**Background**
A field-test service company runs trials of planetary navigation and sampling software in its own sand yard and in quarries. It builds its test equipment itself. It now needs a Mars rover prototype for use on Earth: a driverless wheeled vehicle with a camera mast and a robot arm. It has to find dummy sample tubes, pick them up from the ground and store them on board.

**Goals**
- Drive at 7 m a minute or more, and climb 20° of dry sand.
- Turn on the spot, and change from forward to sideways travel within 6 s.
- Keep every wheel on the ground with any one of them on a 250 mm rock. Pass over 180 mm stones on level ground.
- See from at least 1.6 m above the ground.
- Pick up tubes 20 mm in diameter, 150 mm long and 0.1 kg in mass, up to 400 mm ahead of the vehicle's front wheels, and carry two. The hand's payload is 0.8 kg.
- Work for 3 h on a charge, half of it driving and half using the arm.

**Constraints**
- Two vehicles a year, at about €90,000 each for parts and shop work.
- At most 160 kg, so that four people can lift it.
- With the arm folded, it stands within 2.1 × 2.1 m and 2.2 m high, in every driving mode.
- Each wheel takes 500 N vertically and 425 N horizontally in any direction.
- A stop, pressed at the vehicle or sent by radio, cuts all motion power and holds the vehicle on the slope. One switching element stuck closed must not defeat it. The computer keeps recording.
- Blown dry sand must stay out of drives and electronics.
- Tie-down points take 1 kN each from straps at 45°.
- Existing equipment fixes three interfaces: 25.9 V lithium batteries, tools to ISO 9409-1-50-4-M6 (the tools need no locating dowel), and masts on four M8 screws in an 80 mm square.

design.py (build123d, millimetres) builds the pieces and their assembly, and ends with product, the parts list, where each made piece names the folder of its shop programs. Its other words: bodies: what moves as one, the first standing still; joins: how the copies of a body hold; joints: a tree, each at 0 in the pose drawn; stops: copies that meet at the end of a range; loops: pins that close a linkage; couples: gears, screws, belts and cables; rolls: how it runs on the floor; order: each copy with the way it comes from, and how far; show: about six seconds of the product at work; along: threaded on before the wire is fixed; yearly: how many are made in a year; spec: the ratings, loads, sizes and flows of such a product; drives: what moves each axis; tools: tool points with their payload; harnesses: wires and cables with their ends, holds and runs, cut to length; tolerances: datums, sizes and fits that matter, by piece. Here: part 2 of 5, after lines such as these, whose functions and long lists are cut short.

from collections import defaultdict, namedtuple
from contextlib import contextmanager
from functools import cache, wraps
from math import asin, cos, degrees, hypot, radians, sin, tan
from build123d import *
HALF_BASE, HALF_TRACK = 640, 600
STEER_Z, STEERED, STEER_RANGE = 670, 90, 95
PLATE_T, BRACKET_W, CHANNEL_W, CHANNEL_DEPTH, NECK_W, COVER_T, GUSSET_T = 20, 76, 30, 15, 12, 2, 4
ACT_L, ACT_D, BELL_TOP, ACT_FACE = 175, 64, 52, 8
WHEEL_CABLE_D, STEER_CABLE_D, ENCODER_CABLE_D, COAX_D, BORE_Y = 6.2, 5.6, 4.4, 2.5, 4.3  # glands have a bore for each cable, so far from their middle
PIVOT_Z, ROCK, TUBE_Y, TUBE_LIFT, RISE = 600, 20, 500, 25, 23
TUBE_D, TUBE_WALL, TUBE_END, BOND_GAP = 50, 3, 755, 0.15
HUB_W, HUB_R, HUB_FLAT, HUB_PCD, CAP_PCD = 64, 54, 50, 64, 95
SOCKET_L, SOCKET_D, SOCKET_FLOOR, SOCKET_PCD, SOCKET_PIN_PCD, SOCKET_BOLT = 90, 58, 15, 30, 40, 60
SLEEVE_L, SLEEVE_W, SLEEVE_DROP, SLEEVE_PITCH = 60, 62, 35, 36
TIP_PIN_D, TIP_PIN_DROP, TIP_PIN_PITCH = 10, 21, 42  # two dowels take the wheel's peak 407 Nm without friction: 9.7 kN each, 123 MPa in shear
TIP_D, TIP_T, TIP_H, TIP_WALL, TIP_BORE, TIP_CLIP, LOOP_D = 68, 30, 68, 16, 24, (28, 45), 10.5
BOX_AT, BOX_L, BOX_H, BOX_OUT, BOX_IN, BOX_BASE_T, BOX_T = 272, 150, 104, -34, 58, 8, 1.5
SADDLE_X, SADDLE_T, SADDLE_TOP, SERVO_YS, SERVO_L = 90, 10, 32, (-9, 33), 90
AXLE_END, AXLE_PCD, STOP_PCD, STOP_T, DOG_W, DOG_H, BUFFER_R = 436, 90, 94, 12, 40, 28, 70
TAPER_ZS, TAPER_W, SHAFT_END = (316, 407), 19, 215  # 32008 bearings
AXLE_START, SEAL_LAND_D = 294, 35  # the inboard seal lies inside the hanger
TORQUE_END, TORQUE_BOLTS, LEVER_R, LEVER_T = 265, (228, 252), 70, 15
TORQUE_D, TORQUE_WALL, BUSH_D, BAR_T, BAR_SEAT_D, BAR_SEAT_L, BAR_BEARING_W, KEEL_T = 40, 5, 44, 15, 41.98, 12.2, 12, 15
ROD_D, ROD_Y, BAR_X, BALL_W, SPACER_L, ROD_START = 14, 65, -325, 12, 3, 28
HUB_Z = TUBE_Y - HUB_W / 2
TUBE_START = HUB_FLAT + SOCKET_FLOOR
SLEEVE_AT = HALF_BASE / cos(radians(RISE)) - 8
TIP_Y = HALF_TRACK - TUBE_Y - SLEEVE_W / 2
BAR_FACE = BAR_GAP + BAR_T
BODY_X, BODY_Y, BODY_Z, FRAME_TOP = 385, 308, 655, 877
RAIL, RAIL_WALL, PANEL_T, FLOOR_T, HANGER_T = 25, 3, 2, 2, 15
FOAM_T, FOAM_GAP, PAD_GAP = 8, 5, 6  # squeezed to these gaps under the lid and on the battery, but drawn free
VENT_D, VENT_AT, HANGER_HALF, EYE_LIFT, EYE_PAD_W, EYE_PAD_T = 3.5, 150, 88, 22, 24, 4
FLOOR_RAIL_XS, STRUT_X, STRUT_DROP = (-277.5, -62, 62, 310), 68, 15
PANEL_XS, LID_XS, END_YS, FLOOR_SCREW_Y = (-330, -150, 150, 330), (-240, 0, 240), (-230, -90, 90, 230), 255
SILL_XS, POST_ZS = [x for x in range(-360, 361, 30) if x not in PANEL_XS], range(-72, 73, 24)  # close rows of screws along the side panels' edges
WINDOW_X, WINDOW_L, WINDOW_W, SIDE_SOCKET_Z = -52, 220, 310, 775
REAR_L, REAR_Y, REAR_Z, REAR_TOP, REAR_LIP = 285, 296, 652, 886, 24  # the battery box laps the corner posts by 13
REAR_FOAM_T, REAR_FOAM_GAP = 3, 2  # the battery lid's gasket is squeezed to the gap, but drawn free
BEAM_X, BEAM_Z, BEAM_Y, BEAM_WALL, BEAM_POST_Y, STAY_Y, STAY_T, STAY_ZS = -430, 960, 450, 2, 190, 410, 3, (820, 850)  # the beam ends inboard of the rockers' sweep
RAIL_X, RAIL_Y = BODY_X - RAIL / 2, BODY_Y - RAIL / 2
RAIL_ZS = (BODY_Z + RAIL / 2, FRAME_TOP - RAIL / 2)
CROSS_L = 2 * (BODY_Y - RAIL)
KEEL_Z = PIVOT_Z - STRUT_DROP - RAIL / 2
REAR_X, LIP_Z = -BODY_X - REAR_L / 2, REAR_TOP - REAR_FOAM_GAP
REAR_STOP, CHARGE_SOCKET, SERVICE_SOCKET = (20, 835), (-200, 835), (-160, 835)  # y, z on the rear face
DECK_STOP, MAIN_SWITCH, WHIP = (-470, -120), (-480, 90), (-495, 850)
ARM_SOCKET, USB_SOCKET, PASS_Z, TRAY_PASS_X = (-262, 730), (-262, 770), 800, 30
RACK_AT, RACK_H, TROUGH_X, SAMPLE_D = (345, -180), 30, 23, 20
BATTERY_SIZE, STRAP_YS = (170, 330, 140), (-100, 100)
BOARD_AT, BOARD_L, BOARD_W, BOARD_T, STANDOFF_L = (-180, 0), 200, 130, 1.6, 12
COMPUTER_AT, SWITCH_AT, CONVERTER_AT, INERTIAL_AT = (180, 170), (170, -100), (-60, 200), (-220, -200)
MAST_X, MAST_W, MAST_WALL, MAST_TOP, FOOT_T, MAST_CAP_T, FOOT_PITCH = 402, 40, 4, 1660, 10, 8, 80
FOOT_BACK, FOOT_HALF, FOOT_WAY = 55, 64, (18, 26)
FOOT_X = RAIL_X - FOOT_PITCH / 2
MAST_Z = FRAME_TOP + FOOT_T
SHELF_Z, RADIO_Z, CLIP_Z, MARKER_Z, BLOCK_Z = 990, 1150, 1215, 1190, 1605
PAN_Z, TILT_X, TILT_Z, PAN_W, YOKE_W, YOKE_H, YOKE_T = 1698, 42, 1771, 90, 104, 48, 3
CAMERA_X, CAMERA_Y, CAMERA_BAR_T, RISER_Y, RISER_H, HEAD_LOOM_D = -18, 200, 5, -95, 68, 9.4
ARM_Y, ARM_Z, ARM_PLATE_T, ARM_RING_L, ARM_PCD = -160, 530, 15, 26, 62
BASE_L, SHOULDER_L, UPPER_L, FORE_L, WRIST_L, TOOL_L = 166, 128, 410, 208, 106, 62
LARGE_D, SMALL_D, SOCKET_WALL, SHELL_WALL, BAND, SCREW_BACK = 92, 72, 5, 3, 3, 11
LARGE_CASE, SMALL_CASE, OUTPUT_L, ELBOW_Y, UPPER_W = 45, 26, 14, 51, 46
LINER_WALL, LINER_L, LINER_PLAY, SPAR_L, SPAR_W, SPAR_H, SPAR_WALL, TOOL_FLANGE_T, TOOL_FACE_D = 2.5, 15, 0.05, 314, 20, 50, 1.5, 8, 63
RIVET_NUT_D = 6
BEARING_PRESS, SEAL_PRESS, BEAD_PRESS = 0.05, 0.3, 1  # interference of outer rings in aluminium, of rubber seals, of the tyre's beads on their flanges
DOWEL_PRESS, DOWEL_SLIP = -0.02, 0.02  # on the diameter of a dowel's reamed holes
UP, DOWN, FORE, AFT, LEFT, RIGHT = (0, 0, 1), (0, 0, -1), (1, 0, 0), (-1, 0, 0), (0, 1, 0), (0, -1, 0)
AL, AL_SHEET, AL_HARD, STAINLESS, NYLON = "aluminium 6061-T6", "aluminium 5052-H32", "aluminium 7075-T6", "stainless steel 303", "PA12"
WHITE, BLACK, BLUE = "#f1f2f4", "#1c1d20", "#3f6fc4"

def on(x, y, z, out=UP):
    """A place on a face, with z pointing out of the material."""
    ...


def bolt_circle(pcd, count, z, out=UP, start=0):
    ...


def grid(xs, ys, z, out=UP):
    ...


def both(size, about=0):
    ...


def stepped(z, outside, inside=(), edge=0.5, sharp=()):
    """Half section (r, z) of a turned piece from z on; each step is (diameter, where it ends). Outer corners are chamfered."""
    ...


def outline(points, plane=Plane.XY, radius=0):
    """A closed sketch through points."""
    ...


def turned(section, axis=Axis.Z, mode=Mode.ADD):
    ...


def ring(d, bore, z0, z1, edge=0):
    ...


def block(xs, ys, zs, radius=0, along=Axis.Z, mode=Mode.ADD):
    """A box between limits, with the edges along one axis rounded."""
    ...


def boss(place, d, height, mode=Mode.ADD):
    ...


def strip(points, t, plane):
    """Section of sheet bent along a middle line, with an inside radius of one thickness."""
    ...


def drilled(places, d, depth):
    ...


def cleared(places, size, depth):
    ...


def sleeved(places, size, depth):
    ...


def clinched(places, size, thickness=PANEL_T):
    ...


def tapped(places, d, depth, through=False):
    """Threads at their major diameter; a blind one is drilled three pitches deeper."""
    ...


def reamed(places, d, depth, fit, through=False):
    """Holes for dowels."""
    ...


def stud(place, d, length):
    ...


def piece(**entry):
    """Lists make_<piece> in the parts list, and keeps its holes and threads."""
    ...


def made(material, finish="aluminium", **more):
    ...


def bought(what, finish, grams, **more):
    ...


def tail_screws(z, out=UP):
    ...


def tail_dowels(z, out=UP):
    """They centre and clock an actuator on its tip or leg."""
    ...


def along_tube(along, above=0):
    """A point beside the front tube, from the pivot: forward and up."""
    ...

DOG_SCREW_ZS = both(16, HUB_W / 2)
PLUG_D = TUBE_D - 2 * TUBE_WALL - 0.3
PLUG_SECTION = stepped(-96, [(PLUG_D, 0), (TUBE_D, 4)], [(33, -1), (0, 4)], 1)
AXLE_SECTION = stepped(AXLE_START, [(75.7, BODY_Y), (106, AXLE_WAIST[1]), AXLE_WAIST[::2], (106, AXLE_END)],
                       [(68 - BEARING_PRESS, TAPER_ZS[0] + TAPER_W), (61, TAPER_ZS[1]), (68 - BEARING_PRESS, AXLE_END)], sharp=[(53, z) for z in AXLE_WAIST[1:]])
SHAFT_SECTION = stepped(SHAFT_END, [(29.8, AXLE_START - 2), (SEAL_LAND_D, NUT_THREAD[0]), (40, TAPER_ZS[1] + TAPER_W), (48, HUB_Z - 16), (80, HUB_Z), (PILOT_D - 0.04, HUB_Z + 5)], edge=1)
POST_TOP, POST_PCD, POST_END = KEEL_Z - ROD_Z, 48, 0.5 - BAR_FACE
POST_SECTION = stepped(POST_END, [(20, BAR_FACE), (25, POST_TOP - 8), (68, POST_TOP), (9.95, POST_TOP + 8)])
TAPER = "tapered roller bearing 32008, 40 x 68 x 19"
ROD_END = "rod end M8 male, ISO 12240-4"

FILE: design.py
@made(AL)
def make_rocker_tube():
    with BuildPart() as p:
        ring(TUBE_D, TUBE_D - 2 * TUBE_WALL, TUBE_START + 1, TUBE_END)
        cleared([on(TUBE_D / 2, 0, HUB_FLAT + SOCKET_BOLT, FORE)], 6, TUBE_D)
        cleared([on(TUBE_D / 2, 0, z, FORE) for z in both(SLEEVE_PITCH / 2, SLEEVE_AT)], 8, TUBE_D)
    return p.part


@made(AL)
def make_tube_plug():
    """Reaches under the tip's bolts, so that they can't crush the tube."""
    with BuildPart() as p:
        turned(PLUG_SECTION)
        cleared([on(PLUG_D / 2, 0, z - TUBE_END, FORE) for z in both(SLEEVE_PITCH / 2, SLEEVE_AT)], 8, PLUG_D)
    return p.part


SLEEVE_BOLTS = [(above, along) for above in (0, -SLEEVE_DROP) for along in both(SLEEVE_PITCH / 2)]
SLEEVE_PINS = [on(SLEEVE_W / 2, -TIP_PIN_DROP, z, FORE) for z in both(TIP_PIN_PITCH / 2, SLEEVE_L / 2)]


@made(AL)
def make_tip_sleeve():
    with BuildPart() as p:
        with BuildSketch() as face:
            with Locations((0, SLEEVE_W / 2)):
                Rectangle(SLEEVE_W, SLEEVE_W / 2 + SLEEVE_DROP + 11, align=(Align.CENTER, Align.MAX))
            fillet(face.vertices().group_by(Axis.Y)[-1], 23)
            fillet(face.vertices().group_by(Axis.Y)[0], 4)
            Circle((TUBE_D + BOND_GAP) / 2, mode=Mode.SUBTRACT)
        extrude(amount=SLEEVE_L)
        cleared([on(SLEEVE_W / 2, y, SLEEVE_L / 2 + z, FORE) for y, z in SLEEVE_BOLTS], 8, SLEEVE_W)
        reamed(SLEEVE_PINS, TIP_PIN_D, 10, DOWEL_PRESS)
    return p.part


def tip_arm(end):
    """Caps the steering housing, and is dowelled and bolted to the sleeve; y runs inboard."""
    def on_wall(above, along):
        x, z = along_tube(SLEEVE_AT + along, above)
        return on(end * (x - HALF_BASE), TIP_Y, PIVOT_Z + z - STEER_Z - ACT_L, LEFT)
    with BuildPart() as p:
        with BuildSketch():
            Circle(TIP_D / 2)
            Rectangle(TIP_D, TIP_Y, align=(Align.CENTER, Align.MIN))
        extrude(amount=TIP_T)
        block(both(TIP_D / 2), (TIP_Y - TIP_WALL, TIP_Y), (0, TIP_H))
        drilled([on(0, 0, TIP_T)], TIP_BORE, TIP_T)
        cleared(tail_screws(0, DOWN), 5, TIP_T)
        reamed(tail_dowels(0, DOWN), 5, 7, DOWEL_SLIP)
        tapped([on(end * TIP_CLIP[0], TIP_CLIP[1], TIP_T)], 4, 8)
        for above, along in SLEEVE_BOLTS:
            tapped([on_wall(above, along)], 8, TIP_WALL, above == 0)
        reamed([on_wall(-TIP_PIN_DROP, along) for along in both(TIP_PIN_PITCH / 2)], TIP_PIN_D, 12.5, DOWEL_SLIP)
    return p.part


@made(AL)
def make_right_hand_tip():
    return tip_arm(1)


@made(AL)
def make_left_hand_tip():
    return tip_arm(-1)


@made(AL)
def make_axle_housing():
    with BuildPart() as p:
        turned(AXLE_SECTION)
        tapped(bolt_circle(AXLE_PCD, 6, BODY_Y, DOWN), 8, 16, True)
        tapped(bolt_circle(STOP_PCD, 4, AXLE_END, UP, 45), 6, 14, True)
    return p.part


@made(AL_HARD)
def make_pivot_shaft():  # M40 x 1.5 for the lock nut
    with BuildPart() as p:
        turned(SHAFT_SECTION)
        tapped(bolt_circle(HUB_PCD, 6, HUB_Z), 8, 16, True)
        drilled([on(0, 15, z, LEFT) for z in TORQUE_BOLTS], 8.1, 30)
    return p.part


@bought(TAPER, "steel", 170)
def make_pivot_bearing_cone():
    with BuildPart() as p:
        turned([(21, 0), (30.9, 0), (27.9, TAPER_W), (21, TAPER_W), (20, TAPER_W - 1), (20, 1)])
    return p.part


@bought(TAPER, "steel", 100)
def make_pivot_bearing_cup():
    with BuildPart() as p:
        turned([(31, 0), (34, 0), (34, TAPER_W - 1), (33, TAPER_W), (28, TAPER_W)])
    return p.part


@bought("lip seal 48 x 68 x 8 NBR", "black rubber", 20, material="rubber NBR")
def make_pivot_seal():
    with BuildPart() as p:
        ring(68 + SEAL_PRESS, 48, 0, 8, 0.5)
    return p.part


@bought("lip seal 35 x 68 x 10 NBR, with dust lip", "black rubber", 35, material="rubber NBR")
def make_inboard_seal():
    with BuildPart() as p:
        ring(68 + SEAL_PRESS, SEAL_LAND_D, 0, 10, 0.5)
    return p.part


@bought("self-locking bearing nut M40 x 1.5", "steel", 85)
def make_lock_nut():
    with BuildPart() as p:
        turned(stepped(0, [(56, 7), (50, 9)]))
        with PolarLocations(28, 4):
            Box(5, 6, 20, mode=Mode.SUBTRACT)
        tapped([on(0, 0, 9)], 40, 9, True)
    return p.part


@bought("absolute ring encoder 14 bit, 5 V", "black plastic", 45)
def make_rocker_encoder():
    with BuildPart() as p:
        with BuildSketch():
            Circle(30)
            SlotOverall(102, 14, rotation=90)
            Circle(22, mode=Mode.SUBTRACT)
        extrude(amount=10)
        cleared(bolt_circle(AXLE_PCD, 2, 10, UP, 90), 4, 10)
    return p.part


@bought("magnetic code hub 42 x 30 x 8", "blackened steel", 35)
def make_rocker_code_hub():
    with BuildPart() as p:
        ring(42, 29.9, 0, 8)
    return p.part


BUFFER_SEATS = [Rot(0, 0, s * ROCK) * on(s * (DOG_W / 2 + 10), -BUFFER_R, STOP_T / 2, (-s, 0, 0)) for s in (1, -1)]


@made(AL)
def make_stop_plate():
    with BuildPart() as p:
        with BuildSketch():
            Circle(53)
            for s in (1, -1):
                with Locations(Rot(0, 0, s * ROCK) * Pos(s * (DOG_W / 2 + 21), -40)):
                    RectangleRounded(22, 86, 4)
            Circle(28, mode=Mode.SUBTRACT)
        extrude(amount=STOP_T)
        cleared(bolt_circle(STOP_PCD, 4, STOP_T, UP, 45), 6, STOP_T)
        tapped(BUFFER_SEATS, 4, 12)
    return p.part


@bought("rubber buffer 15 x 10, M4 stud", "black rubber", 6, material="rubber")
def make_rocker_buffer():
    with BuildPart() as p:
        ring(15, 0, 0, 10, 1)
        stud(on(0, 0, 0), 4, 10)
    return p.part


@made(AL)
def make_stop_dog():
    with BuildPart() as p:
        block(both(DOG_W / 2), both(DOG_H / 2), (AXLE_END - 2 - HUB_Z, HUB_W))
        drilled([on(0, -DOG_H / 2, z, RIGHT) for z in DOG_SCREW_ZS], 15, 10)
        cleared([on(0, 10 - DOG_H / 2, z, RIGHT) for z in DOG_SCREW_ZS], 8, DOG_H - 10)
    return p.part


@made(AL)
def make_torque_tube():
    with BuildPart() as p:
        ring(TORQUE_D, TORQUE_D - 2 * TORQUE_WALL, 1, TORQUE_END)
        drilled([on(0, 20, z, LEFT) for z in TORQUE_BOLTS], 8.1, 40)
    return p.part


@made(AL)
def make_differential_lever():
    with BuildPart() as p:
        with BuildSketch():
            Circle(32)
            Polygon((-29, -10), (-12, -LEVER_R), (12, -LEVER_R), (29, -10), align=None)
            with Locations((0, -LEVER_R)):
                Circle(13)
            Circle(20.1, mode=Mode.SUBTRACT)
        extrude(amount=LEVER_T)
        tapped([on(0, -LEVER_R, LEVER_T)], 8, LEVER_T, True)
    return p.part


@bought("steel-backed PTFE plain bush 40 x 44 x 20", "steel", 38)
def make_centre_bush():
    with BuildPart() as p:
        ring(BUSH_D + 0.06, TORQUE_D + 0.2, 0, PLATE_T, 0.5)
    return p.part


@made(AL)
def make_differential_bar():
    """One of two cheeks: the rod ends lie between them, so each cheek's bearing takes half the load."""
    with BuildPart() as p:
        with BuildSketch() as plan:
            Circle(32)
            SlotCenterToCenter(2 * ROD_Y, 26, rotation=90)
            fillet(plan.vertices().filter_by(lambda v: 15 < abs(v.Y) < 32), 20)
        extrude(amount=BAR_T)
        boss(on(0, 0, BAR_T, DOWN), BAR_SEAT_D, BAR_SEAT_L, Mode.SUBTRACT)  # bearing 6004
        boss(on(0, 0, 0), 38, BAR_T - BAR_SEAT_L, Mode.SUBTRACT)
        drilled(grid([0], both(ROD_Y), BAR_T), 8.1, BAR_T)
    return p.part


@made(AL_HARD)
def make_differential_post():
    with BuildPart() as p:
        turned(POST_SECTION)
        tapped([on(0, 0, POST_END, DOWN)], 8, 16)
        cleared(bolt_circle(POST_PCD, 2, POST_TOP), 8, 8)
    return p.part


@piece(bought="BEARING 6004")
def make_bar_bearing_inner():
    with BuildPart() as p:
        ring(27, 20, 0, BAR_BEARING_W)
    return p.part


@piece(bought="BEARING 6004")
def make_bar_bearing_outer():
    with BuildPart() as p:
        ring(42, 27.2, 0, BAR_BEARING_W, 0.3)
    return p.part


@bought("bearing spacer 25 x 20.2 x 24", "steel", 32)
def make_bar_bearing_spacer():
    with BuildPart() as p:
        ring(25, 20.2, *both(BAR_FACE - BAR_BEARING_W))
    return p.part


@bought("large washer ISO 7093 M6", "stainless steel", 3)
def make_large_washer():
    with BuildPart() as p:
        ring(18, 6.4, 0, 1.6)
    return p.part


@bought("large washer ISO 7093 M8", "stainless steel", 6)
def make_post_washer():
    with BuildPart() as p:
        ring(24, 8.4, 0, 2)
    return p.part


@made(STAINLESS, "stainless steel")
def make_tie_rod():
    with BuildPart() as p:
        ring(ROD_D, 0, ROD_START, -BAR_X - ROD_START)
        tapped([on(0, 0, ROD_START, DOWN), on(0, 0, -BAR_X - ROD_START)], 8, 20)
    return p.part


@bought(ROD_END, "zinc steel", 30)
def make_rod_end():
    with BuildPart() as p:
        Cylinder(12, 9)
        stud(on(10, 0, 0, AFT), 8, 32)
        Sphere(8.05, mode=Mode.SUBTRACT)
    return p.part


@bought(ROD_END, "steel", 8)
def make_rod_end_ball():
    with BuildPart() as p:
        Sphere(8)
        Box(20, 20, BALL_W, mode=Mode.INTERSECT)
        Hole(4.02)
    return p.part


@bought("hardened spacer ring 12 x 8.2 x 3", "steel", 1.4)
def make_ball_spacer():
    with BuildPart() as p:
        ring(12, 8.2, 0, SPACER_L)
    return p.part


SADDLE_SCREWS = grid(both(SADDLE_X), both(21), BOX_BASE_T)
BOX_SCREWS = [on(x, y, BOX_BASE_T / 2, out) for x in both(55) for y, out in ((BOX_OUT, RIGHT), (BOX_IN, LEFT))]
SERVO_SCREWS = grid(both(32), [0], 0, DOWN)


@made(AL)
def make_box_saddle():
    with BuildPart() as p:
        with BuildSketch():
            Circle(SADDLE_TOP - 0.1)
            Rectangle(56, SADDLE_TOP, align=(Align.CENTER, Align.MIN))
            with Locations((0, -28)):
                RectangleRounded(18, 14, 3)
            Circle(TUBE_D / 2 + 0.15, mode=Mode.SUBTRACT)
        extrude(amount=SADDLE_T)
        tapped([on(x, SADDLE_TOP, SADDLE_T / 2, LEFT) for x in both(21)], 4, 9.5)
        tapped([on(0, -35, SADDLE_T / 2, RIGHT)], 5, 11, True)
    return p.part


@made(AL, f"{BLACK} paint")
def make_box_base():
    with BuildPart() as p:
        block(both(SADDLE_X + 10), (BOX_OUT, BOX_IN), (0, BOX_BASE_T), 6)
        cleared(SADDLE_SCREWS, 4, BOX_BASE_T)
        cleared([Pos(0, y) * s for y in SERVO_YS for s in SERVO_SCREWS], 4, BOX_BASE_T)
        tapped(BOX_SCREWS, 3, 8)
    return p.part


@made(AL_SHEET)
def make_box_cover():
    near, far = BOX_OUT - BOX_T / 2, BOX_IN + BOX_T / 2
    with BuildPart() as p:
        extrude(strip([(near, -1), (near, BOX_H - 28), (near + 28, BOX_H), (far - 20, BOX_H), (far, BOX_H - 20), (far, -1)], BOX_T, Plane.YZ), BOX_L / 2, both=True)
        cleared([s * Pos(0, 0, BOX_T) for s in BOX_SCREWS], 3, BOX_T)
    return p.part


@bought("CANopen servo drive 24 V 5 A, 15 A peak, with brake output", "#30343a paint", 170)
def make_servo_drive():
    with BuildPart() as p:
        block(both(SERVO_L / 2), both(16), (0, 68), 3, Axis.X)
        with Locations(*grid([0], (-8, 0, 8), 68)):
            Box(SERVO_L, 4, 10, mode=Mode.SUBTRACT)
        tapped(SERVO_SCREWS, 4, 10)
    return p.part


@bought("four-way power and CAN distributor 24 V 15 A, with a 5 A fuse on each outlet and a 120 ohm terminator", "#70767c paint", 220)
def make_distributor():
    with BuildPart() as p:
        block(both(26), both(26), (0, 14), 4)
        block(both(52), both(28), (14, 76), 6, Axis.Y)
        block(both(45), (-28, -27), (21, 69), 3, Axis.Y, Mode.SUBTRACT)
        drilled(grid(both(12), [0], 76), 8, 34)
        cleared(grid(both(12), [0], 42), 4, 42)
    return p.part


def p_clip(d):
    """The screw's hole is at the origin; the cable runs along x."""
    y, z = clip_eye(d)
    with BuildPart() as p:
        block(both(5), (y, 5), (0, 2))
        boss(on(-5, y, z, FORE), d + 2.4, 10)
        boss(on(-5, y, z, FORE), d, 10, Mode.SUBTRACT)
        cleared([on(0, 0, 2)], 4, 2)
    return p.part


def clip_eye(d):
    return -6 - d / 2, d / 2 + 1.3


@bought("nylon P-clip 9.5 mm", "black plastic", 0.9, material="PA6")
def make_small_clip():
    return p_clip(HEAD_LOOM_D)


@bought("nylon P-clip 10.5 mm", "black plastic", 1, material="PA6")
def make_large_clip():
    return p_clip(LOOP_D)


POLE_SEAT = Location(Plane((0, -56, 0), z_dir=(-0.9, -0.3, -0.25)))


@made(NYLON, f"{BLACK} plastic")
def make_pole_clamp():
    """A slit ring on the tube, which runs along x."""
    with BuildPart() as p:
        boss(on(-14, 0, 0, FORE), 62, 28)
        block(both(14), (-50, -26), both(11))
        boss(POLE_SEAT * Pos(0, 0, -16), 28, 32)
        block(both(14), both(9), (-46, -26), 3, Axis.X)
        boss(on(-20, 0, 0, FORE), TUBE_D, 40, Mode.SUBTRACT)
        block(both(15), both(1), (-47, -20), mode=Mode.SUBTRACT)
        cleared([POLE_SEAT * Pos(0, 0, 16)], 6, 32)
        drilled([POLE_SEAT * Pos(0, 0, -16)], 12, 12)
        cleared([on(0, -9, -39, RIGHT)], 4, 18)
    return p.part


@bought("telescopic camera pole, 460 closed", "#2b3038 plastic", 190)
def make_camera_pole():
    with BuildPart() as p:
        turned(stepped(0, [(24, 30), (19, 330), (25, 360), (30, 450)], edge=2))
        tapped([on(0, 0, 0, DOWN)], 6, 12)
    return p.part


@bought("self-adhesive shock logger with its own cell", "black plastic", 60)
def make_shock_logger():
    with BuildPart() as p:
        block(both(38), both(20), (20, 42), 5)
        boss(on(-40, 0, 0, FORE), TUBE_D + 0.1, 80, Mode.SUBTRACT)
    return p.part


# ---------------------------------------------------------------- body

def box_tube(length, size=RAIL, wall=RAIL_WALL):
    """Square tube along x, about the origin."""
    Box(length, size, size)
    Box(length, size - 2 * wall, size - 2 * wall, mode=Mode.SUBTRACT)


def cross_drilled(places, size, wall=RAIL_WALL):
    """For a through bolt: its sleeve passes the near wall and stands on the far one."""
    sleeved(places, size, wall)
    cleared([p * on(0, 0, -RAIL, DOWN) for p in places], size, wall)


@made(AL)
def make_side_rail():
    with BuildPart() as p:
        box_tube(2 * BODY_X)
        drilled(grid(PANEL_XS, [-RAIL / 2], 0, RIGHT) + grid(LID_XS, [0], RAIL / 2), RIVET_NUT_D, RAIL_WALL)
    return p.part


@made(AL)
def make_sill():
    with BuildPart() as p:
        box_tube(2 * BODY_X)
        drilled(grid(PANEL_XS, [-RAIL / 2], 0, RIGHT), RIVET_NUT_D, RAIL_WALL)
        tapped(grid(SILL_XS, [-RAIL / 2], 0, RIGHT), 3, RAIL_WALL, True)
    return p.part


def cross_rail():
    """Welding shuts both its ends, so it has a vent underneath."""
    box_tube(CROSS_L)
    drilled([on(VENT_AT, 0, -RAIL / 2, DOWN)], VENT_D, RAIL_WALL)


@made(AL)
def make_end_rail():
    with BuildPart() as p:
        cross_rail()
        cross_drilled(grid(END_YS, [-RAIL / 2], 0, RIGHT), 6)
    return p.part


@made(AL)
def make_mast_rail():
    with BuildPart() as p:
        cross_rail()
        cross_drilled(grid(END_YS, [-RAIL / 2], 0, RIGHT), 6)
        cross_drilled(grid(both(FOOT_PITCH / 2), [0], RAIL / 2), 8)
    return p.part


@made(AL)
def make_floor_rail():
    with BuildPart() as p:
        cross_rail()
        drilled(grid(both(FLOOR_SCREW_Y), [0], RAIL / 2), RIVET_NUT_D, RAIL_WALL)
    return p.part


@made(AL)
def make_corner_post():
    with BuildPart() as p:
        box_tube(FRAME_TOP - BODY_Z - 2 * RAIL)
        drilled([on(0, 0, RAIL / 2)], VENT_D, RAIL_WALL)  # weld vent
        tapped(grid(POST_ZS, [-RAIL / 2], 0, RIGHT), 3, RAIL_WALL, True)
    return p.part


@made(AL)
def make_axle_strut():
    with BuildPart() as p:
        box_tube(2 * (BODY_Y - HANGER_T))
        drilled([on(100, 0, -RAIL / 2, DOWN)], VENT_D, RAIL_WALL)  # weld vent
    return p.part


EYE_SEATS = [on(s * HANGER_HALF, EYE_LIFT, HANGER_T / 2, (s, 0, 0)) for s in (1, -1)]


@made(AL)
def make_axle_hanger():
    top = BODY_Z - PIVOT_Z
    with BuildPart() as p:
        with BuildSketch():
            add(outline([(-HANGER_HALF, top), (-HANGER_HALF, -34), (-34, -58), (34, -58), (HANGER_HALF, -34), (HANGER_HALF, top)], radius=3))
            Circle(38, mode=Mode.SUBTRACT)
        extrude(amount=HANGER_T)
        cleared(bolt_circle(AXLE_PCD, 6, HANGER_T), 8, HANGER_T)
        tapped(bolt_circle(AXLE_PCD, 2, 0, DOWN, 90), 4, 8)
        tapped(EYE_SEATS, 8, 15)
    return p.part


@made(AL)
def make_eye_pad():
    """One on each face of a hanger widens its edge, so that a lashing eye's collar seats fully; dressed flush with the edge after welding."""
    with BuildPart() as p:
        block(both(EYE_PAD_W / 2), both(EYE_PAD_W / 2), (0, EYE_PAD_T))
    return p.part


@bought("eye bolt DIN 580 M8, 1.4 kN along its axis, 1 kN at 45 degrees", "zinc steel", 55)
def make_lashing_eye():
    """Four stand fore and aft on the welded frame's axle hangers, close to the pivots, which spares the differential."""
    with BuildPart() as p:
        ring(20, 0, 0, 6, 1)
        with Locations(Pos(0, 0, 18.5) * Rot(90, 0, 0)):
            Torus(14, 4)
        stud(on(0, 0, 0), 8, 13)
    return p.part


@made(AL)
def make_centre_hanger():
    with BuildPart() as p:
        block(both(STRUT_X - RAIL / 2), both(36), (0, PLATE_T), 3)
        boss(on(0, 0, 0), BUSH_D, PLATE_T, Mode.SUBTRACT)
    return p.part


@made(AL)
def make_keel():
    """Ties the differential's post to the axle, which closes the tie rods' pull; y is up."""
    rail, strut = FLOOR_RAIL_XS[0] + RAIL / 2, -STRUT_X - RAIL / 2
    with BuildPart() as p:
        with BuildSketch():
            add(outline([(-BODY_X, BODY_Z), (rail, BODY_Z), (strut, KEEL_Z + RAIL), (strut, KEEL_Z), (BAR_X - 38, KEEL_Z), (-BODY_X, BODY_Z - 30)]))
            add(outline([(rail - 12, KEEL_Z + 16), (rail + 100, KEEL_Z + 16), (rail + 100, KEEL_Z + 34), (rail - 12, BODY_Z - 15)], radius=7), mode=Mode.SUBTRACT)
            with Locations((BAR_X - 5, BODY_Z - 32)):
                RectangleRounded(66, 32, 10, mode=Mode.SUBTRACT)
        extrude(amount=KEEL_T)
        tapped([on(x, KEEL_Z, KEEL_T / 2, RIGHT) for x in both(POST_PCD / 2, BAR_X)], 8, 15)
        drilled([on(BAR_X, KEEL_Z, KEEL_T / 2, RIGHT)], 10, 10)
    return p.part


BOARD_HOLES = [(x, y) for x in (-BOARD_L / 2 + 6, 0, BOARD_L / 2 - 6) for y in both(BOARD_W / 2 - 6)]
UNIT_SCREWS = {"Computer": (COMPUTER_AT, 80), "Network switch": (SWITCH_AT, 35), "Converter": (CONVERTER_AT, 35), "Inertial unit": (INERTIAL_AT, 22)}


@made(AL_SHEET)
def make_floor_tray():
    """Lies on the sills and shuts the bay against sand from below; the units on it shed their heat through it."""
    with BuildPart() as p:
        block(both(BODY_X - RAIL - 0.5), both(BODY_Y - 2), (0, FLOOR_T), 2)
        cleared(grid(FLOOR_RAIL_XS, both(FLOOR_SCREW_Y), FLOOR_T), 4, FLOOR_T)
        drilled([Pos(BOARD_AT) * on(x, y, FLOOR_T) for x, y in BOARD_HOLES], 4.2, FLOOR_T)
        drilled(grid([TRAY_PASS_X], both(FLOOR_SCREW_Y), FLOOR_T), 18, FLOOR_T)  # for the rocker encoders' leads
        for (x, y), half in UNIT_SCREWS.values():
            cleared(grid(both(half, x), [y], FLOOR_T), 4, FLOOR_T)
    return p.part


@made("foam", "black rubber")
def make_tray_seal():
    """The tray's edge presses 3 into its side."""
    with BuildPart() as p:
        block(both(5), both(CROSS_L / 2), (0, FOAM_T), 1)
    return p.part


@bought("slit rubber cable grommet 18 x 3.2 for 2 mm sheet", "black rubber", 2, material="rubber")
def make_tray_grommet():
    with BuildPart() as p:
        turned(stepped(-2, [(20, 0), (18, FLOOR_T), (23, FLOOR_T + 2)], [(3.2, FLOOR_T + 2)], 0.4))
    return p.part


EDGE_SCREWS = grid(SILL_XS, RAIL_ZS[:1], PANEL_T) + grid(both(RAIL_X), [sum(RAIL_ZS) / 2 + z for z in POST_ZS], PANEL_T)
PLATE_SCREWS = [(x, SIDE_SOCKET_Z + z) for x in both(56) for z in both(22)]


@made(AL_SHEET, "#c3ccd3 paint")
def make_side_panel():
    with BuildPart() as p:
        block(both(BODY_X), (BODY_Z + 1, FRAME_TOP), (0, PANEL_T), 3)
        block(both(44), both(16, SIDE_SOCKET_Z), (0, PANEL_T), 5, mode=Mode.SUBTRACT)
        cleared(grid(PANEL_XS, RAIL_ZS, PANEL_T), 4, PANEL_T)
        cleared(EDGE_SCREWS, 3, PANEL_T)
        clinched([on(x, z, PANEL_T) for x, z in PLATE_SCREWS], 3)
    return p.part


@made(AL_SHEET, f"{WHITE} paint")
def make_connector_plate():
    with BuildPart() as p:
        block(both(66), both(31, SIDE_SOCKET_Z), (0, 3), 4)
        cleared([on(x, z, 3) for x, z in PLATE_SCREWS], 3, 3)
        cleared([on(0, SIDE_SOCKET_Z, 3)], 12, 3)
    return p.part


@made("PP", "#c9799f plastic")
def make_service_tag():
    with BuildPart() as p:
        block(both(7), (-165, 9), (0, 1), 3)
        cleared([on(0, 0, 1)], 4, 1)
    return p.part


@made(AL_SHEET, f"{WHITE} paint")
def make_front_panel():
    with BuildPart() as p:
        block(both(BODY_Y + PANEL_T), (BODY_Z, FRAME_TOP), (0, PANEL_T), 3)
        cleared(grid(END_YS, RAIL_ZS, PANEL_T), 6, PANEL_T)
        cleared([on(*ARM_SOCKET, PANEL_T), on(*USB_SOCKET, PANEL_T)], 12, PANEL_T)
    return p.part


@made("foam", "black rubber")
def make_lid_gasket():
    """Keeps sand out along the lid's edge and round the mast's foot."""
    with BuildPart() as p:
        block(both(BODY_X - 1), both(BODY_Y - 1), (0, FOAM_T), 4)
        block(both(BODY_X - RAIL + 1), both(BODY_Y - RAIL + 1), (0, FOAM_T), 2, mode=Mode.SUBTRACT)
        block((FOOT_X - FOOT_BACK - 15, BODY_X - 1), both(FOOT_HALF + 15), (0, FOAM_T), 4)
        block((FOOT_X - FOOT_BACK, BODY_X + 20), both(FOOT_HALF), (0, FOAM_T), 8, mode=Mode.SUBTRACT)
        sleeved(grid(LID_XS, both(RAIL_Y), FOAM_T), 4, FOAM_T)
    return p.part


RACK_SCREWS = [(0, y) for y in both(96)]


@made(AL_SHEET, f"{WHITE} paint")
def make_lid():
    with BuildPart() as p:
        block((-BODY_X + 1, BODY_X + PANEL_T), both(BODY_Y + 4), (0, PANEL_T), 5)
        block((FOOT_X - FOOT_BACK - 2, BODY_X + 20), both(FOOT_HALF + 2), (0, PANEL_T), 8, mode=Mode.SUBTRACT)
        block(both(WINDOW_L / 2 - 12, WINDOW_X), both(WINDOW_W / 2 - 12), (0, PANEL_T), 6, mode=Mode.SUBTRACT)
        cleared(grid(LID_XS, both(RAIL_Y), PANEL_T), 4, PANEL_T)
        clinched([Pos(RACK_AT) * on(x, y, PANEL_T) for x, y in RACK_SCREWS], 4)
    return p.part


@made("acrylic", "#858b9c plastic")
def make_lid_window():
    with BuildPart() as p:
        block(both(WINDOW_L / 2), both(WINDOW_W / 2), (0, 3), 5)
    return p.part


@made(NYLON, "#2b6cb8 plastic")
def make_tube_rack():
    """Two V-troughs that centre 20 x 150 sample tubes. The gap between their halves has no floor, so that the fingers of a leaning gripper can open wide."""
    depth = SAMPLE_D / 2 / sin(radians(45))
    with BuildPart() as p:
        block(both(40), both(108), (0, RACK_H), 8)
        chamfer(p.edges().group_by(Axis.Z)[-1], 1.5)
        for x in both(TROUGH_X):
            extrude(outline([(x - depth, RACK_H), (x, RACK_H - depth), (x + depth, RACK_H)], Plane.XZ), 82, both=True)
        block((-41, 41), both(18), (6, RACK_H), mode=Mode.SUBTRACT)
        block((-34, 41), both(18), (0, 6), mode=Mode.SUBTRACT)
        block((-34, 36), both(86), (0, 12), 4, mode=Mode.SUBTRACT)
        drilled([on(x, y, RACK_H) for x, y in RACK_SCREWS], 9, RACK_H - 6)
        cleared([on(x, y, 6) for x, y in RACK_SCREWS], 4, 6)
    return p.part


WELDED_LIP_SCREWS = [(REAR_L / 2 - 15, y) for y in both(100)]  # from the middle of the box
FOLDED_LIP_SCREWS = [(REAR_X + x, y) for x in both(115) for y in both(REAR_Y - 15)]
REAR_LID_SCREWS = FOLDED_LIP_SCREWS + [(REAR_X + s * x, y) for s in (1, -1) for x, y in WELDED_LIP_SCREWS]
STAY_SCREWS = [on(x, -REAR_Y, z, RIGHT) for x in both(11) for z in STAY_ZS]
STRAP_FEET = both(BATTERY_SIZE[0] / 2 + 18)
STRAP_SCREWS = [on(REAR_X + x, y, REAR_Z, DOWN) for x in STRAP_FEET for y in STRAP_YS]
BATTERY_STOPS = [Pos(REAR_X, y, REAR_Z + PANEL_T) for y in both(BATTERY_SIZE[1] / 2 + 8.5)]
STOP_SCREWS = grid(both(42), [0], 0, DOWN)
REAR_BOLTS = [on(-BODY_X - PANEL_T, y, z, AFT) for y in END_YS for z in RAIL_ZS]
SIDES = {"right": Rot(0, 0, 0), "left": Rot(0, 0, 180)}
STAY_SEATS = [Pos(BEAM_X, 0) * side * s for side in SIDES.values() for s in STAY_SCREWS]

@made(AL_SHEET, "#e9e8f1 paint")
def make_battery_box():
    """The body's rear wall; its side walls have lips for the lid's gasket. Corners and bend reliefs are welded shut; the beads aren't drawn."""
    t = PANEL_T
    x, y, low, high = REAR_L / 2 - t / 2, REAR_Y - t / 2, REAR_Z + t / 2, LIP_Z - t / 2
    rear, relief = -BODY_X - REAR_L, 2.5 * t
    with BuildPart() as p:
        extrude(strip([(REAR_LIP - REAR_Y, high), (-y, high), (-y, low), (y, low), (y, high), (REAR_Y - REAR_LIP, high)], t, Plane.YZ.offset(REAR_X)), REAR_L / 2 - relief, both=True)
        extrude(strip([(REAR_X - x, LIP_Z), (REAR_X - x, low), (REAR_X + x, low), (REAR_X + x, LIP_Z)], t, Plane.XZ), REAR_Y - relief, both=True)
        for s in (1, -1):
            block(both(REAR_L / 2 - t - 0.3, REAR_X), both(t / 2, s * y), (REAR_Z + relief, LIP_Z - relief))
            block(both(t / 2, REAR_X + s * x), both(REAR_Y - t), (REAR_Z + relief, LIP_Z))
            block(both(REAR_L / 2 - t - 0.2, REAR_X), sorted(s * (REAR_Y - inset) for inset in (relief, REAR_LIP)), (LIP_Z - t, LIP_Z))
        cleared(REAR_BOLTS, 6, t)
        clinched([on(x, y, LIP_Z) for x, y in FOLDED_LIP_SCREWS], 4)
        cleared(STRAP_SCREWS + [stop * s * Pos(0, 0, t) for stop in BATTERY_STOPS for s in STOP_SCREWS], 5, t)
        drilled([on(-BODY_X, y, PASS_Z, FORE) for y in both(120)], 30, t)
        drilled([on(rear, *REAR_STOP, AFT)], 22.3, t)
        cleared([on(rear, *CHARGE_SOCKET, AFT), on(rear, *SERVICE_SOCKET, AFT), on(WHIP[0], -REAR_Y, WHIP[1], RIGHT)], 12, t)
        clinched(STAY_SEATS, 4)
    return p.part


@made(AL_SHEET, "#e9e8f1 paint")
def make_battery_lip():
    """The lips of the box's front and rear walls are welded in: folded, they would strike the brake's ram."""
    with BuildPart() as p:
        block([REAR_L / 2 - inset for inset in (REAR_LIP, PANEL_T)], both(REAR_Y - REAR_LIP - 0.2), (0, PANEL_T))
        clinched([on(x, y, PANEL_T) for x, y in WELDED_LIP_SCREWS], 4)
    return p.part


@made(AL_SHEET, f"{WHITE} paint")
def make_battery_lid():
    with BuildPart() as p:
        block(both(REAR_L / 2, REAR_X), both(REAR_Y), (0, PANEL_T), 4)
        cleared([on(x, y, PANEL_T) for x, y in REAR_LID_SCREWS], 4, PANEL_T)
        drilled([on(*DECK_STOP, PANEL_T), on(*MAIN_SWITCH, PANEL_T)], 22.3, PANEL_T)
        cleared(grid([BEAM_X], both(BEAM_POST_Y), PANEL_T), 6, PANEL_T)
        drilled([on(BEAM_X, 0, PANEL_T)], 18, PANEL_T)
    return p.part


@made("foam", "black rubber")
def make_battery_gasket():
    with BuildPart() as p:
        block(both(REAR_L / 2 - 2, REAR_X), both(REAR_Y - 2), (0, REAR_FOAM_T), 4)
        block(both(REAR_L / 2 - REAR_LIP, REAR_X), both(REAR_Y - REAR_LIP), (0, REAR_FOAM_T), 2, mode=Mode.SUBTRACT)
        sleeved([on(x, y, REAR_FOAM_T) for x, y in REAR_LID_SCREWS], 4, REAR_FOAM_T)
    return p.part


@bought("slit rubber multi-cable grommet 18 for 2 mm sheet, two bores 2.5", "black rubber", 2, material="rubber")
def make_deck_grommet():
    with BuildPart() as p:
        turned(stepped(-2, [(20, 0), (18, PANEL_T), (23, PANEL_T + 2)], edge=0.4))
        drilled(grid(both(BORE_Y), [0], PANEL_T + 2), COAX_D, PANEL_T + 4)
    return p.part


@bought("lithium-ion battery 25.9 V 40 Ah with BMS, thermistor, 30 A fuse, 10 A charge fuse and remote switch input", "#23408a plastic", 7600)
def make_battery():
    with BuildPart() as p:
        block(both(BATTERY_SIZE[0] / 2), both(BATTERY_SIZE[1] / 2), (0, BATTERY_SIZE[2]), 6, Axis.Y)
    return p.part


@made(AL_SHEET)
def make_battery_strap():
    t = PANEL_T
    x, top, foot = BATTERY_SIZE[0] / 2 + t / 2 + 0.8, BATTERY_SIZE[2] + PAD_GAP + t / 2, STRAP_FEET[1] + 10
    with BuildPart() as p:
        extrude(strip([(-foot, t / 2), (-x, t / 2), (-x, top), (x, top), (x, t / 2), (foot, t / 2)], t, Plane.XZ), 15, both=True)
        cleared(grid(STRAP_FEET, [0], t), 5, t)
    return p.part


@made("foam", "black rubber")
def make_battery_pad():
    with BuildPart() as p:
        block(both(BATTERY_SIZE[0] / 2 - 10), both(15), (0, FOAM_T), 3)
    return p.part


@made(AL)
def make_battery_stop():
    with BuildPart() as p:
        block(both(55), both(8), (0, 10), 3)
        tapped(STOP_SCREWS, 5, 10, True)
    return p.part


@made("FR4", "green")
def make_power_board():
    with BuildPart() as p:
        block(both(BOARD_L / 2), both(BOARD_W / 2), (0, BOARD_T))
        drilled([on(x, y, BOARD_T) for x, y in BOARD_HOLES], 3.2, BOARD_T)
    return p.part


def tray_unit(name, length, width, height, fins=0):
    with BuildPart() as p:
        block(both(length / 2), both(width / 2), (0, height), 4)
        if fins:
            with Locations((0, 0, height)), GridLocations(0, width / (fins + 1), 1, fins):
                Box(length, 6, 16, mode=Mode.SUBTRACT)
        tapped(grid(both(UNIT_SCREWS[name][1]), [0], 0, DOWN), 4, 10)
    return p.part


@bought("fanless navigation computer 12 V 45 W with three terminated CAN ports and three isolated inputs", "#30343a paint", 2100)
def make_computer():
    return tray_unit("Computer", 200, 150, 66, 10)


@bought("eight-port PoE network switch 12 V 30 W with a 100BASE-T1 port", "#30343a paint", 520)
def make_network_switch():
    return tray_unit("Network switch", 90, 190, 32)


@bought("isolated DC converter 24 V to 12 V 100 W", "aluminium", 380)
def make_converter():
    return tray_unit("Converter", 100, 70, 36, 5)


@bought("inertial unit with two-antenna satellite receiver, USB 5 V", "#b03028 paint", 160)
def make_inertial_unit():
    return tray_unit("Inertial unit", 64, 56, 26)


@bought("latching mushroom stop button 22 mm, two normally closed contacts, 24 V 3 A", "#d0402c plastic", 60)
def make_stop_button():
    with BuildPart() as p:
        turned(stepped(0, [(30, 12), (22, 18), (40, 34)], edge=2))
        stud(on(0, 0, 0), 22, 14)
        ring(20, 0, -36, -14)
    return p.part


@bought("rotary main switch 22 mm, 24 V 3 A", "black plastic", 45)
def make_main_switch():
    with BuildPart() as p:
        ring(40, 0, 0, 4, 1)
        block(both(19), both(4), (4, 14), 3)
        stud(on(0, 0, 0), 22, 14)
        ring(20, 0, -36, -14)
    return p.part


def back_nut(d, flats, height):
    with BuildPart() as p:
        with BuildSketch():
            RegularPolygon(flats / 2, 6, major_radius=False)
        extrude(amount=height)
        tapped([on(0, 0, height)], d, height, True)
    return p.part


@bought("panel nut M22 x 1", "black plastic", 3)
def make_panel_nut():
    return back_nut(22, 27, 5)


@bought("connector nut M12 x 0.75", "stainless steel", 2)
def make_socket_nut():
    return back_nut(12, 15, 3)


@bought("open rubber grommet 30 x 24 for 2 mm sheet", "black rubber", 4, material="rubber")
def make_grommet():
    with BuildPart() as p:
        turned(stepped(-2, [(33, 0), (30, PANEL_T), (36, PANEL_T + 2)], [(24, PANEL_T + 2)], 0.4))
    return p.part


BEAM_BOLT_YS = (0, *both(BEAM_POST_Y), *both(STAY_Y), *both(BEAM_Y))


@made(AL, f"{WHITE} paint")
def make_antenna_beam():
    with BuildPart() as p:
        box_tube(2 * (BEAM_Y + 15), wall=BEAM_WALL)
        cross_drilled(grid(BEAM_BOLT_YS, [0], RAIL / 2), 6, BEAM_WALL)
    return p.part


@made(AL_SHEET)
def make_antenna_stay():
    y, z = -REAR_Y - STAY_T / 2, BEAM_Z - STAY_T / 2
    with BuildPart() as p:
        extrude(strip([(y, STAY_ZS[0] - 12), (y, STAY_ZS[1] + 22), (-STAY_Y + 24, z), (-STAY_Y - 16, z)], STAY_T, Plane.YZ), 21, both=True)
        cleared([s * Pos(0, 0, STAY_T) for s in STAY_SCREWS], 4, STAY_T)
        cleared([on(0, -STAY_Y, BEAM_Z)], 6, STAY_T)
    return p.part


@made(NYLON, f"{WHITE} plastic")
def make_deck_post():
    height = BEAM_Z - REAR_TOP - PANEL_T
    with BuildPart() as p:
        for z, length, width in ((0, 48, 60), (height, 36, 30)):
            with BuildSketch(Plane.XY.offset(z)):
                RectangleRounded(length, width, 6)
        loft()
        for s in (1, -1):
            block(both(10), both(12, s * 22), (10, height - 10), 4, Axis.Y, Mode.SUBTRACT)
        cleared([on(0, 0, height)], 6, height)
    return p.part


@bought("helical satellite antenna 30 x 52, SMA", "black plastic", 30)
def make_satellite_antenna():
    with BuildPart() as p:
        ring(31, 0, 0, 52, 2)
        tapped([on(0, 0, 0, DOWN)], 6, 12)
    return p.part


RING_EYE = Pos(0, 0, 38) * Rot(0, 0, 40)


@bought("open nylon cable ring 50, M6 foot", "black plastic", 10, material="PA6")
def make_cable_ring():
    """Holds the slack of the two antenna leads. It is slit for them, and takes no strap."""
    with BuildPart() as p:
        ring(18, 0, 0, 16, 1)
        with Locations(RING_EYE * Rot(0, 90, 0)):
            Torus(24, 3.5)
        with Locations(RING_EYE * Pos(0, 0, 24)):
            Box(10, 2, 10, mode=Mode.SUBTRACT)
        tapped([on(0, 0, 0, DOWN)], 6, 11, True)
    return p.part


@bought("two-channel radio stop receiver 24 V with whip aerial, bulkhead mount", "black plastic", 50)
def make_whip_aerial():
    """z points out of the wall, y up."""
    with BuildPart() as p:
        ring(22, 0, 0, 24, 2)
        stud(on(0, 0, 0), 12, 10)
        boss(on(0, 0, 14, LEFT), 12, 30)
        boss(on(0, 30, 14, LEFT), 8, 108)
    return p.part


# ---------------------------------------------------------------- mast and head

MAST_L = MAST_TOP - MAST_CAP_T - MAST_Z
MAST_FRAME = Pos(MAST_X, 0, MAST_Z + MAST_L / 2) * Rot(0, -90, 0)
MAST_FRONT, MAST_BACK = MAST_X + MAST_W / 2, MAST_X - MAST_W / 2
RADIO_SCREWS = [on(MAST_BACK, 0, RADIO_Z + z, AFT) for z in (-8, 168)]
FRONT_SCREWS = [on(MAST_FRONT, 0, z, FORE) for z in (SHELF_Z + 28, *both(10, CLIP_Z - 20))]
BLOCK_FRAME = Pos(MAST_FRONT, 0, BLOCK_Z)
BLOCK_SCREWS = [on(-16, -MAST_W / 2, z, RIGHT) for z in both(16)]
MARKER_SEATS = [on(MAST_X, MAST_W / 2, z, LEFT) for z in (MARKER_Z, MARKER_Z + 55)]
PAN_SCREWS = grid(both(28), both(28), 0, DOWN)
TILT_SCREWS = [on(x, s * YOKE_W / 2, 0, (0, s, 0)) for x in both(8) for s in (1, -1)]
YOKE_SCREWS = grid([0], both(32), YOKE_H)
CAMERA_SCREWS = grid(both(14), [0], 0, DOWN)
HEAD_UNIT_YS = (-CAMERA_Y, CAMERA_Y, -RISER_Y)
PAN_TILT = "pan-tilt servo unit 24 V, a stepper motor with worm gear and driver on each axis, terminated CAN port"


@made(AL, f"{BLACK} paint")
def make_mast():
    with BuildPart() as p:
        box_tube(MAST_L, MAST_W, MAST_WALL)
        tapped([MAST_FRAME.inverse() * s for s in RADIO_SCREWS + FRONT_SCREWS + MARKER_SEATS + [BLOCK_FRAME * s for s in BLOCK_SCREWS]], 4, MAST_WALL, True)
    return p.part


@made(AL, f"{BLACK} paint")
def make_mast_foot():
    with BuildPart() as p:
        block((-FOOT_BACK, MAST_X - FOOT_X + 30), both(FOOT_HALF), (0, FOOT_T), 8)
        block(*map(both, FOOT_WAY), (0, FOOT_T), 12, mode=Mode.SUBTRACT)  # cable way
        cleared(grid(both(FOOT_PITCH / 2), both(FOOT_PITCH / 2), FOOT_T), 8, FOOT_T)
    return p.part


@made("foam", "black rubber")
def make_mast_grommet():
    """Slit to go round the loom, and pushed into the foot's cable way after the plugs have passed."""
    with BuildPart() as p:
        block(*(both(half + 0.5) for half in FOOT_WAY), (0, FOAM_T), 12.5)
        boss(on(0, 0, 0), 12.5, FOAM_T, Mode.SUBTRACT)
        block(both(0.25), (0, 30), (0, FOAM_T), mode=Mode.SUBTRACT)
    return p.part


@made(AL, f"{BLACK} paint")
def make_mast_cap():
    with BuildPart() as p:
        block(both(35), both(35), (0, MAST_CAP_T), 7)
        cleared(PAN_SCREWS, 4, MAST_CAP_T)
    return p.part


BEACON_AT = (-62, -42)


@made(NYLON, f"{WHITE} plastic")
def make_beacon_shelf():
    """Straddles the mast from the front; its shelf reaches back on the right."""
    with BuildPart() as p:
        block((-28, 46), both(32), (0, 56), 5)
        block((-84, 10), (-62, -22), (50, 56), 8)
        block((-30, MAST_W / 2), both(MAST_W / 2 + 0.3), (0, 56), mode=Mode.SUBTRACT)
        drilled([on(46, 0, 28, FORE)], 9, 20)
        cleared([on(26, 0, 28, FORE)], 4, 6)
        drilled([on(*BEACON_AT, 56)], 22.4, 6)
    return p.part


@bought("LED beacon 24 V 2 W, 22 mm mount", "#e6ddd2 plastic", 40)
def make_beacon():
    with BuildPart() as p:
        ring(36, 0, 0, 44, 1)
        stud(on(0, 0, 0), 22, 12)
    return p.part


@bought("LED beacon 24 V 2 W, 22 mm mount", "#b02a22 plastic", 15)
def make_beacon_lens():
    with BuildPart() as p:
        ring(36, 0, 44, 76, 2)
    return p.part


@bought("outdoor Wi-Fi radio, PoE 8 W, with two aerials", "#e8ecf6 plastic", 160)
def make_radio():
    with BuildPart() as p:
        block((-38, 0), both(19), (0, 160), 10)
        block((-4, 0), both(8), (-15, 175), 4, Axis.X)
        for s in (1, -1):
            boss(Pos(-24, -10 * s, 154) * Rot(26 * s, 28 * s, 0), 9, 150)
        cleared([on(-4, 0, s.position.Z - RADIO_Z, AFT) for s in RADIO_SCREWS], 4, 4)
    return p.part


@made(NYLON, "#27509e plastic")
def make_cable_hook():
    with BuildPart() as p:
        extrude(outline([(0, -38), (6, -38), (6, 0), (40, 4), (38, 14), (76, 34), (70, 48), (52, 42), (46, 62), (38, 58), (40, 36), (0, 16)], Plane.XZ, 2), 9, both=True)
        cleared([on(6, 0, z, FORE) for z in both(10, -20)], 4, 6)
    return p.part


@made(NYLON, f"{BLACK} plastic")
def make_accessory_block():
    with BuildPart() as p:
        block((-26, 28), (-MAST_W / 2 - 4, 19), both(27), 4, Axis.Y)
        block((-30, 0), both(MAST_W / 2), both(30), mode=Mode.SUBTRACT)
        cleared([s * Pos(0, 0, 4) for s in BLOCK_SCREWS], 4, 4)
    return p.part


@made(NYLON, f"{WHITE} plastic")
def make_ball_marker():
    with BuildPart() as p:
        block((-70, 14), both(11), (0, 6), 3)
        with Locations((-76, 0, 3)):
            Sphere(16)
        cleared([on(0, 0, 6)], 4, 6)
    return p.part


@made(NYLON, "#b04a48 plastic")
def make_flag_marker():
    with BuildPart() as p:
        block((-60, 14), both(11), (0, 6), 3)
        block((-74, -52), both(22), (0, 6), 4)
        cleared([on(0, 0, 6)], 4, 6)
    return p.part


@bought(PAN_TILT, "aluminium", 300)
def make_pan_base():
    with BuildPart() as p:
        block(both(34), both(34), (0, 14), 6)
        turned(stepped(14, [(58, PAN_Z - MAST_TOP - 0.1), (30, PAN_Z - MAST_TOP + 20)]))
        tapped(PAN_SCREWS, 4, 10)
    return p.part


@bought(PAN_TILT, "#565b60 paint", 1350)
def make_pan_housing():
    axis = TILT_Z - PAN_Z
    with BuildPart() as p:
        with BuildSketch(Plane.XZ) as side:
            Polygon((-64, 0), (TILT_X + 40, 0), (TILT_X + 40, axis + 54), (-84, axis - 6), (-84, 36), align=None)
            fillet(side.vertices().sort_by(Axis.Y)[-1], 39)
            fillet(side.vertices().filter_by(lambda v: v.Y < 1 or v.X < -80), 16)
        extrude(amount=PAN_W / 2, both=True)
        fillet(p.edges().filter_by(lambda e: abs(e.center().Y) > 1), 7)
        boss(on(0, 0, 0), 30.1, 20.1, Mode.SUBTRACT)
        boss(on(TILT_X, -PAN_W / 2, axis, LEFT), 20.1, PAN_W, Mode.SUBTRACT)
    return p.part


@bought(PAN_TILT, "#8b9094 paint", 150)
def make_tilt_shaft():
    with BuildPart() as p:
        boss(on(0, -PAN_W / 2 - 1, 0, LEFT), 20, PAN_W + 2)
        for s in (1, -1):
            boss(on(0, s * YOKE_W / 2, 0, (0, -s, 0)), 54, (YOKE_W - PAN_W) / 2 - 0.1)
        tapped(TILT_SCREWS, 4, 6.2, True)
    return p.part


@made(AL_SHEET, f"{BLACK} paint")
def make_tilt_yoke():
    y, z = (YOKE_W + YOKE_T) / 2, YOKE_H - YOKE_T / 2
    with BuildPart() as p:
        extrude(strip([(-y, -10), (-y, z), (y, z), (y, -10)], YOKE_T, Plane.YZ), 16, both=True)
        cleared([s * Pos(0, 0, YOKE_T) for s in TILT_SCREWS], 4, YOKE_T)
        clinched(YOKE_SCREWS, 4, YOKE_T)
    return p.part


HEAD_CLIP = (-26, 10)
RISER_SCREWS = grid(both(14, CAMERA_X + 12), [RISER_Y], 0, DOWN)


@made(AL, f"{BLACK} paint")
def make_camera_bar():
    with BuildPart() as p:
        block(both(35, CAMERA_X), both(CAMERA_Y + 32), (0, CAMERA_BAR_T), 8)
        cleared([Pos(0, 0, CAMERA_BAR_T - YOKE_H) * s for s in YOKE_SCREWS], 4, CAMERA_BAR_T)
        cleared([Pos(CAMERA_X, y) * s for y in HEAD_UNIT_YS for s in CAMERA_SCREWS] + RISER_SCREWS, 4, CAMERA_BAR_T)
        tapped([Pos(CAMERA_X, 0) * on(*HEAD_CLIP, CAMERA_BAR_T)], 4, CAMERA_BAR_T, True)
    return p.part


@bought("navigation camera, PoE 4 W, with lens", "black paint", 310)
def make_navigation_camera():
    with BuildPart() as p:
        block(both(32), both(28), (0, 58), 7, Axis.X)
        boss(on(32, 0, 29, FORE), 38, 18)
        boss(on(50, 0, 29, FORE), 46, 12)
        drilled([on(62, 0, 29, FORE)], 38, 5)
        tapped(CAMERA_SCREWS, 4, 9)
    return p.part


@bought("sun sensor camera, PoE 3 W", "#7d8b9c paint", 150)
def make_sun_camera():
    with BuildPart() as p:
        block(both(22), both(22), (0, 52), 5)
        boss(on(0, 0, 52), 26, 8)
        tapped(CAMERA_SCREWS, 4, 9)
    return p.part


@made(NYLON, f"{BLACK} plastic")
def make_camera_riser():
    with BuildPart() as p:
        block(both(22), both(24), (0, RISER_H), 6)
        block(both(8), both(25), (8, RISER_H - 8), 5, Axis.Y, Mode.SUBTRACT)
        cleared(CAMERA_SCREWS, 4, RISER_H)
    return p.part


@bought("tube-finding camera, PoE 4 W, with lens", "#3a3438 paint", 220)
def make_search_camera():
    with BuildPart() as p:
        block((-26, 34), both(22), (0, 40), 4, Axis.X)
        boss(on(34, 0, 20, FORE), 34, 46)
        drilled([on(80, 0, 20, FORE)], 28, 4)
        tapped(CAMERA_SCREWS, 4, 9)
    return p.part



LARGE = "robot joint actuator 82 mm, 24 V, strain wave 100:1, 32 Nm, with encoders, slip ring, two 100BASE-T1 ports and a driver that shorts the windings without power"
SMALL = "robot joint actuator 62 mm, 24 V, strain wave 100:1, 13 Nm, with encoders, slip ring, two 100BASE-T1 ports and a driver that shorts the windings without power"
GRIPPER = "parallel servo gripper 24 V 100 N, motor with holding brake, twin rack and pinion, two 100BASE-T1 ports"
SHELL = "#dfe5ec plastic"
ARM_RING_SECTION = stepped(0, [(LARGE_D + 6, ARM_RING_L), (LARGE_D - 2 * SOCKET_WALL, ARM_RING_L + OUTPUT_L + 2)], [(46, ARM_RING_L + OUTPUT_L + 2)], 1)
SHELL_SCREW = {LARGE_D: 5, SMALL_D: 4}
TOOL_SCREWS = bolt_circle(50, 4, TOOL_L - TOOL_FLANGE_T, DOWN)  # the gripper's, from inside
LINER_BORE = {d: d - 2 * SOCKET_WALL + LINER_PLAY for d in SHELL_SCREW}
LINER_D = {d: d - 2 * (SOCKET_WALL - LINER_WALL) for d in SHELL_SCREW}
LINER_SECTION = {d: stepped(0, [(LINER_D[d], LINER_L)], [(LINER_BORE[d], LINER_L)], 0.4) for d in SHELL_SCREW}
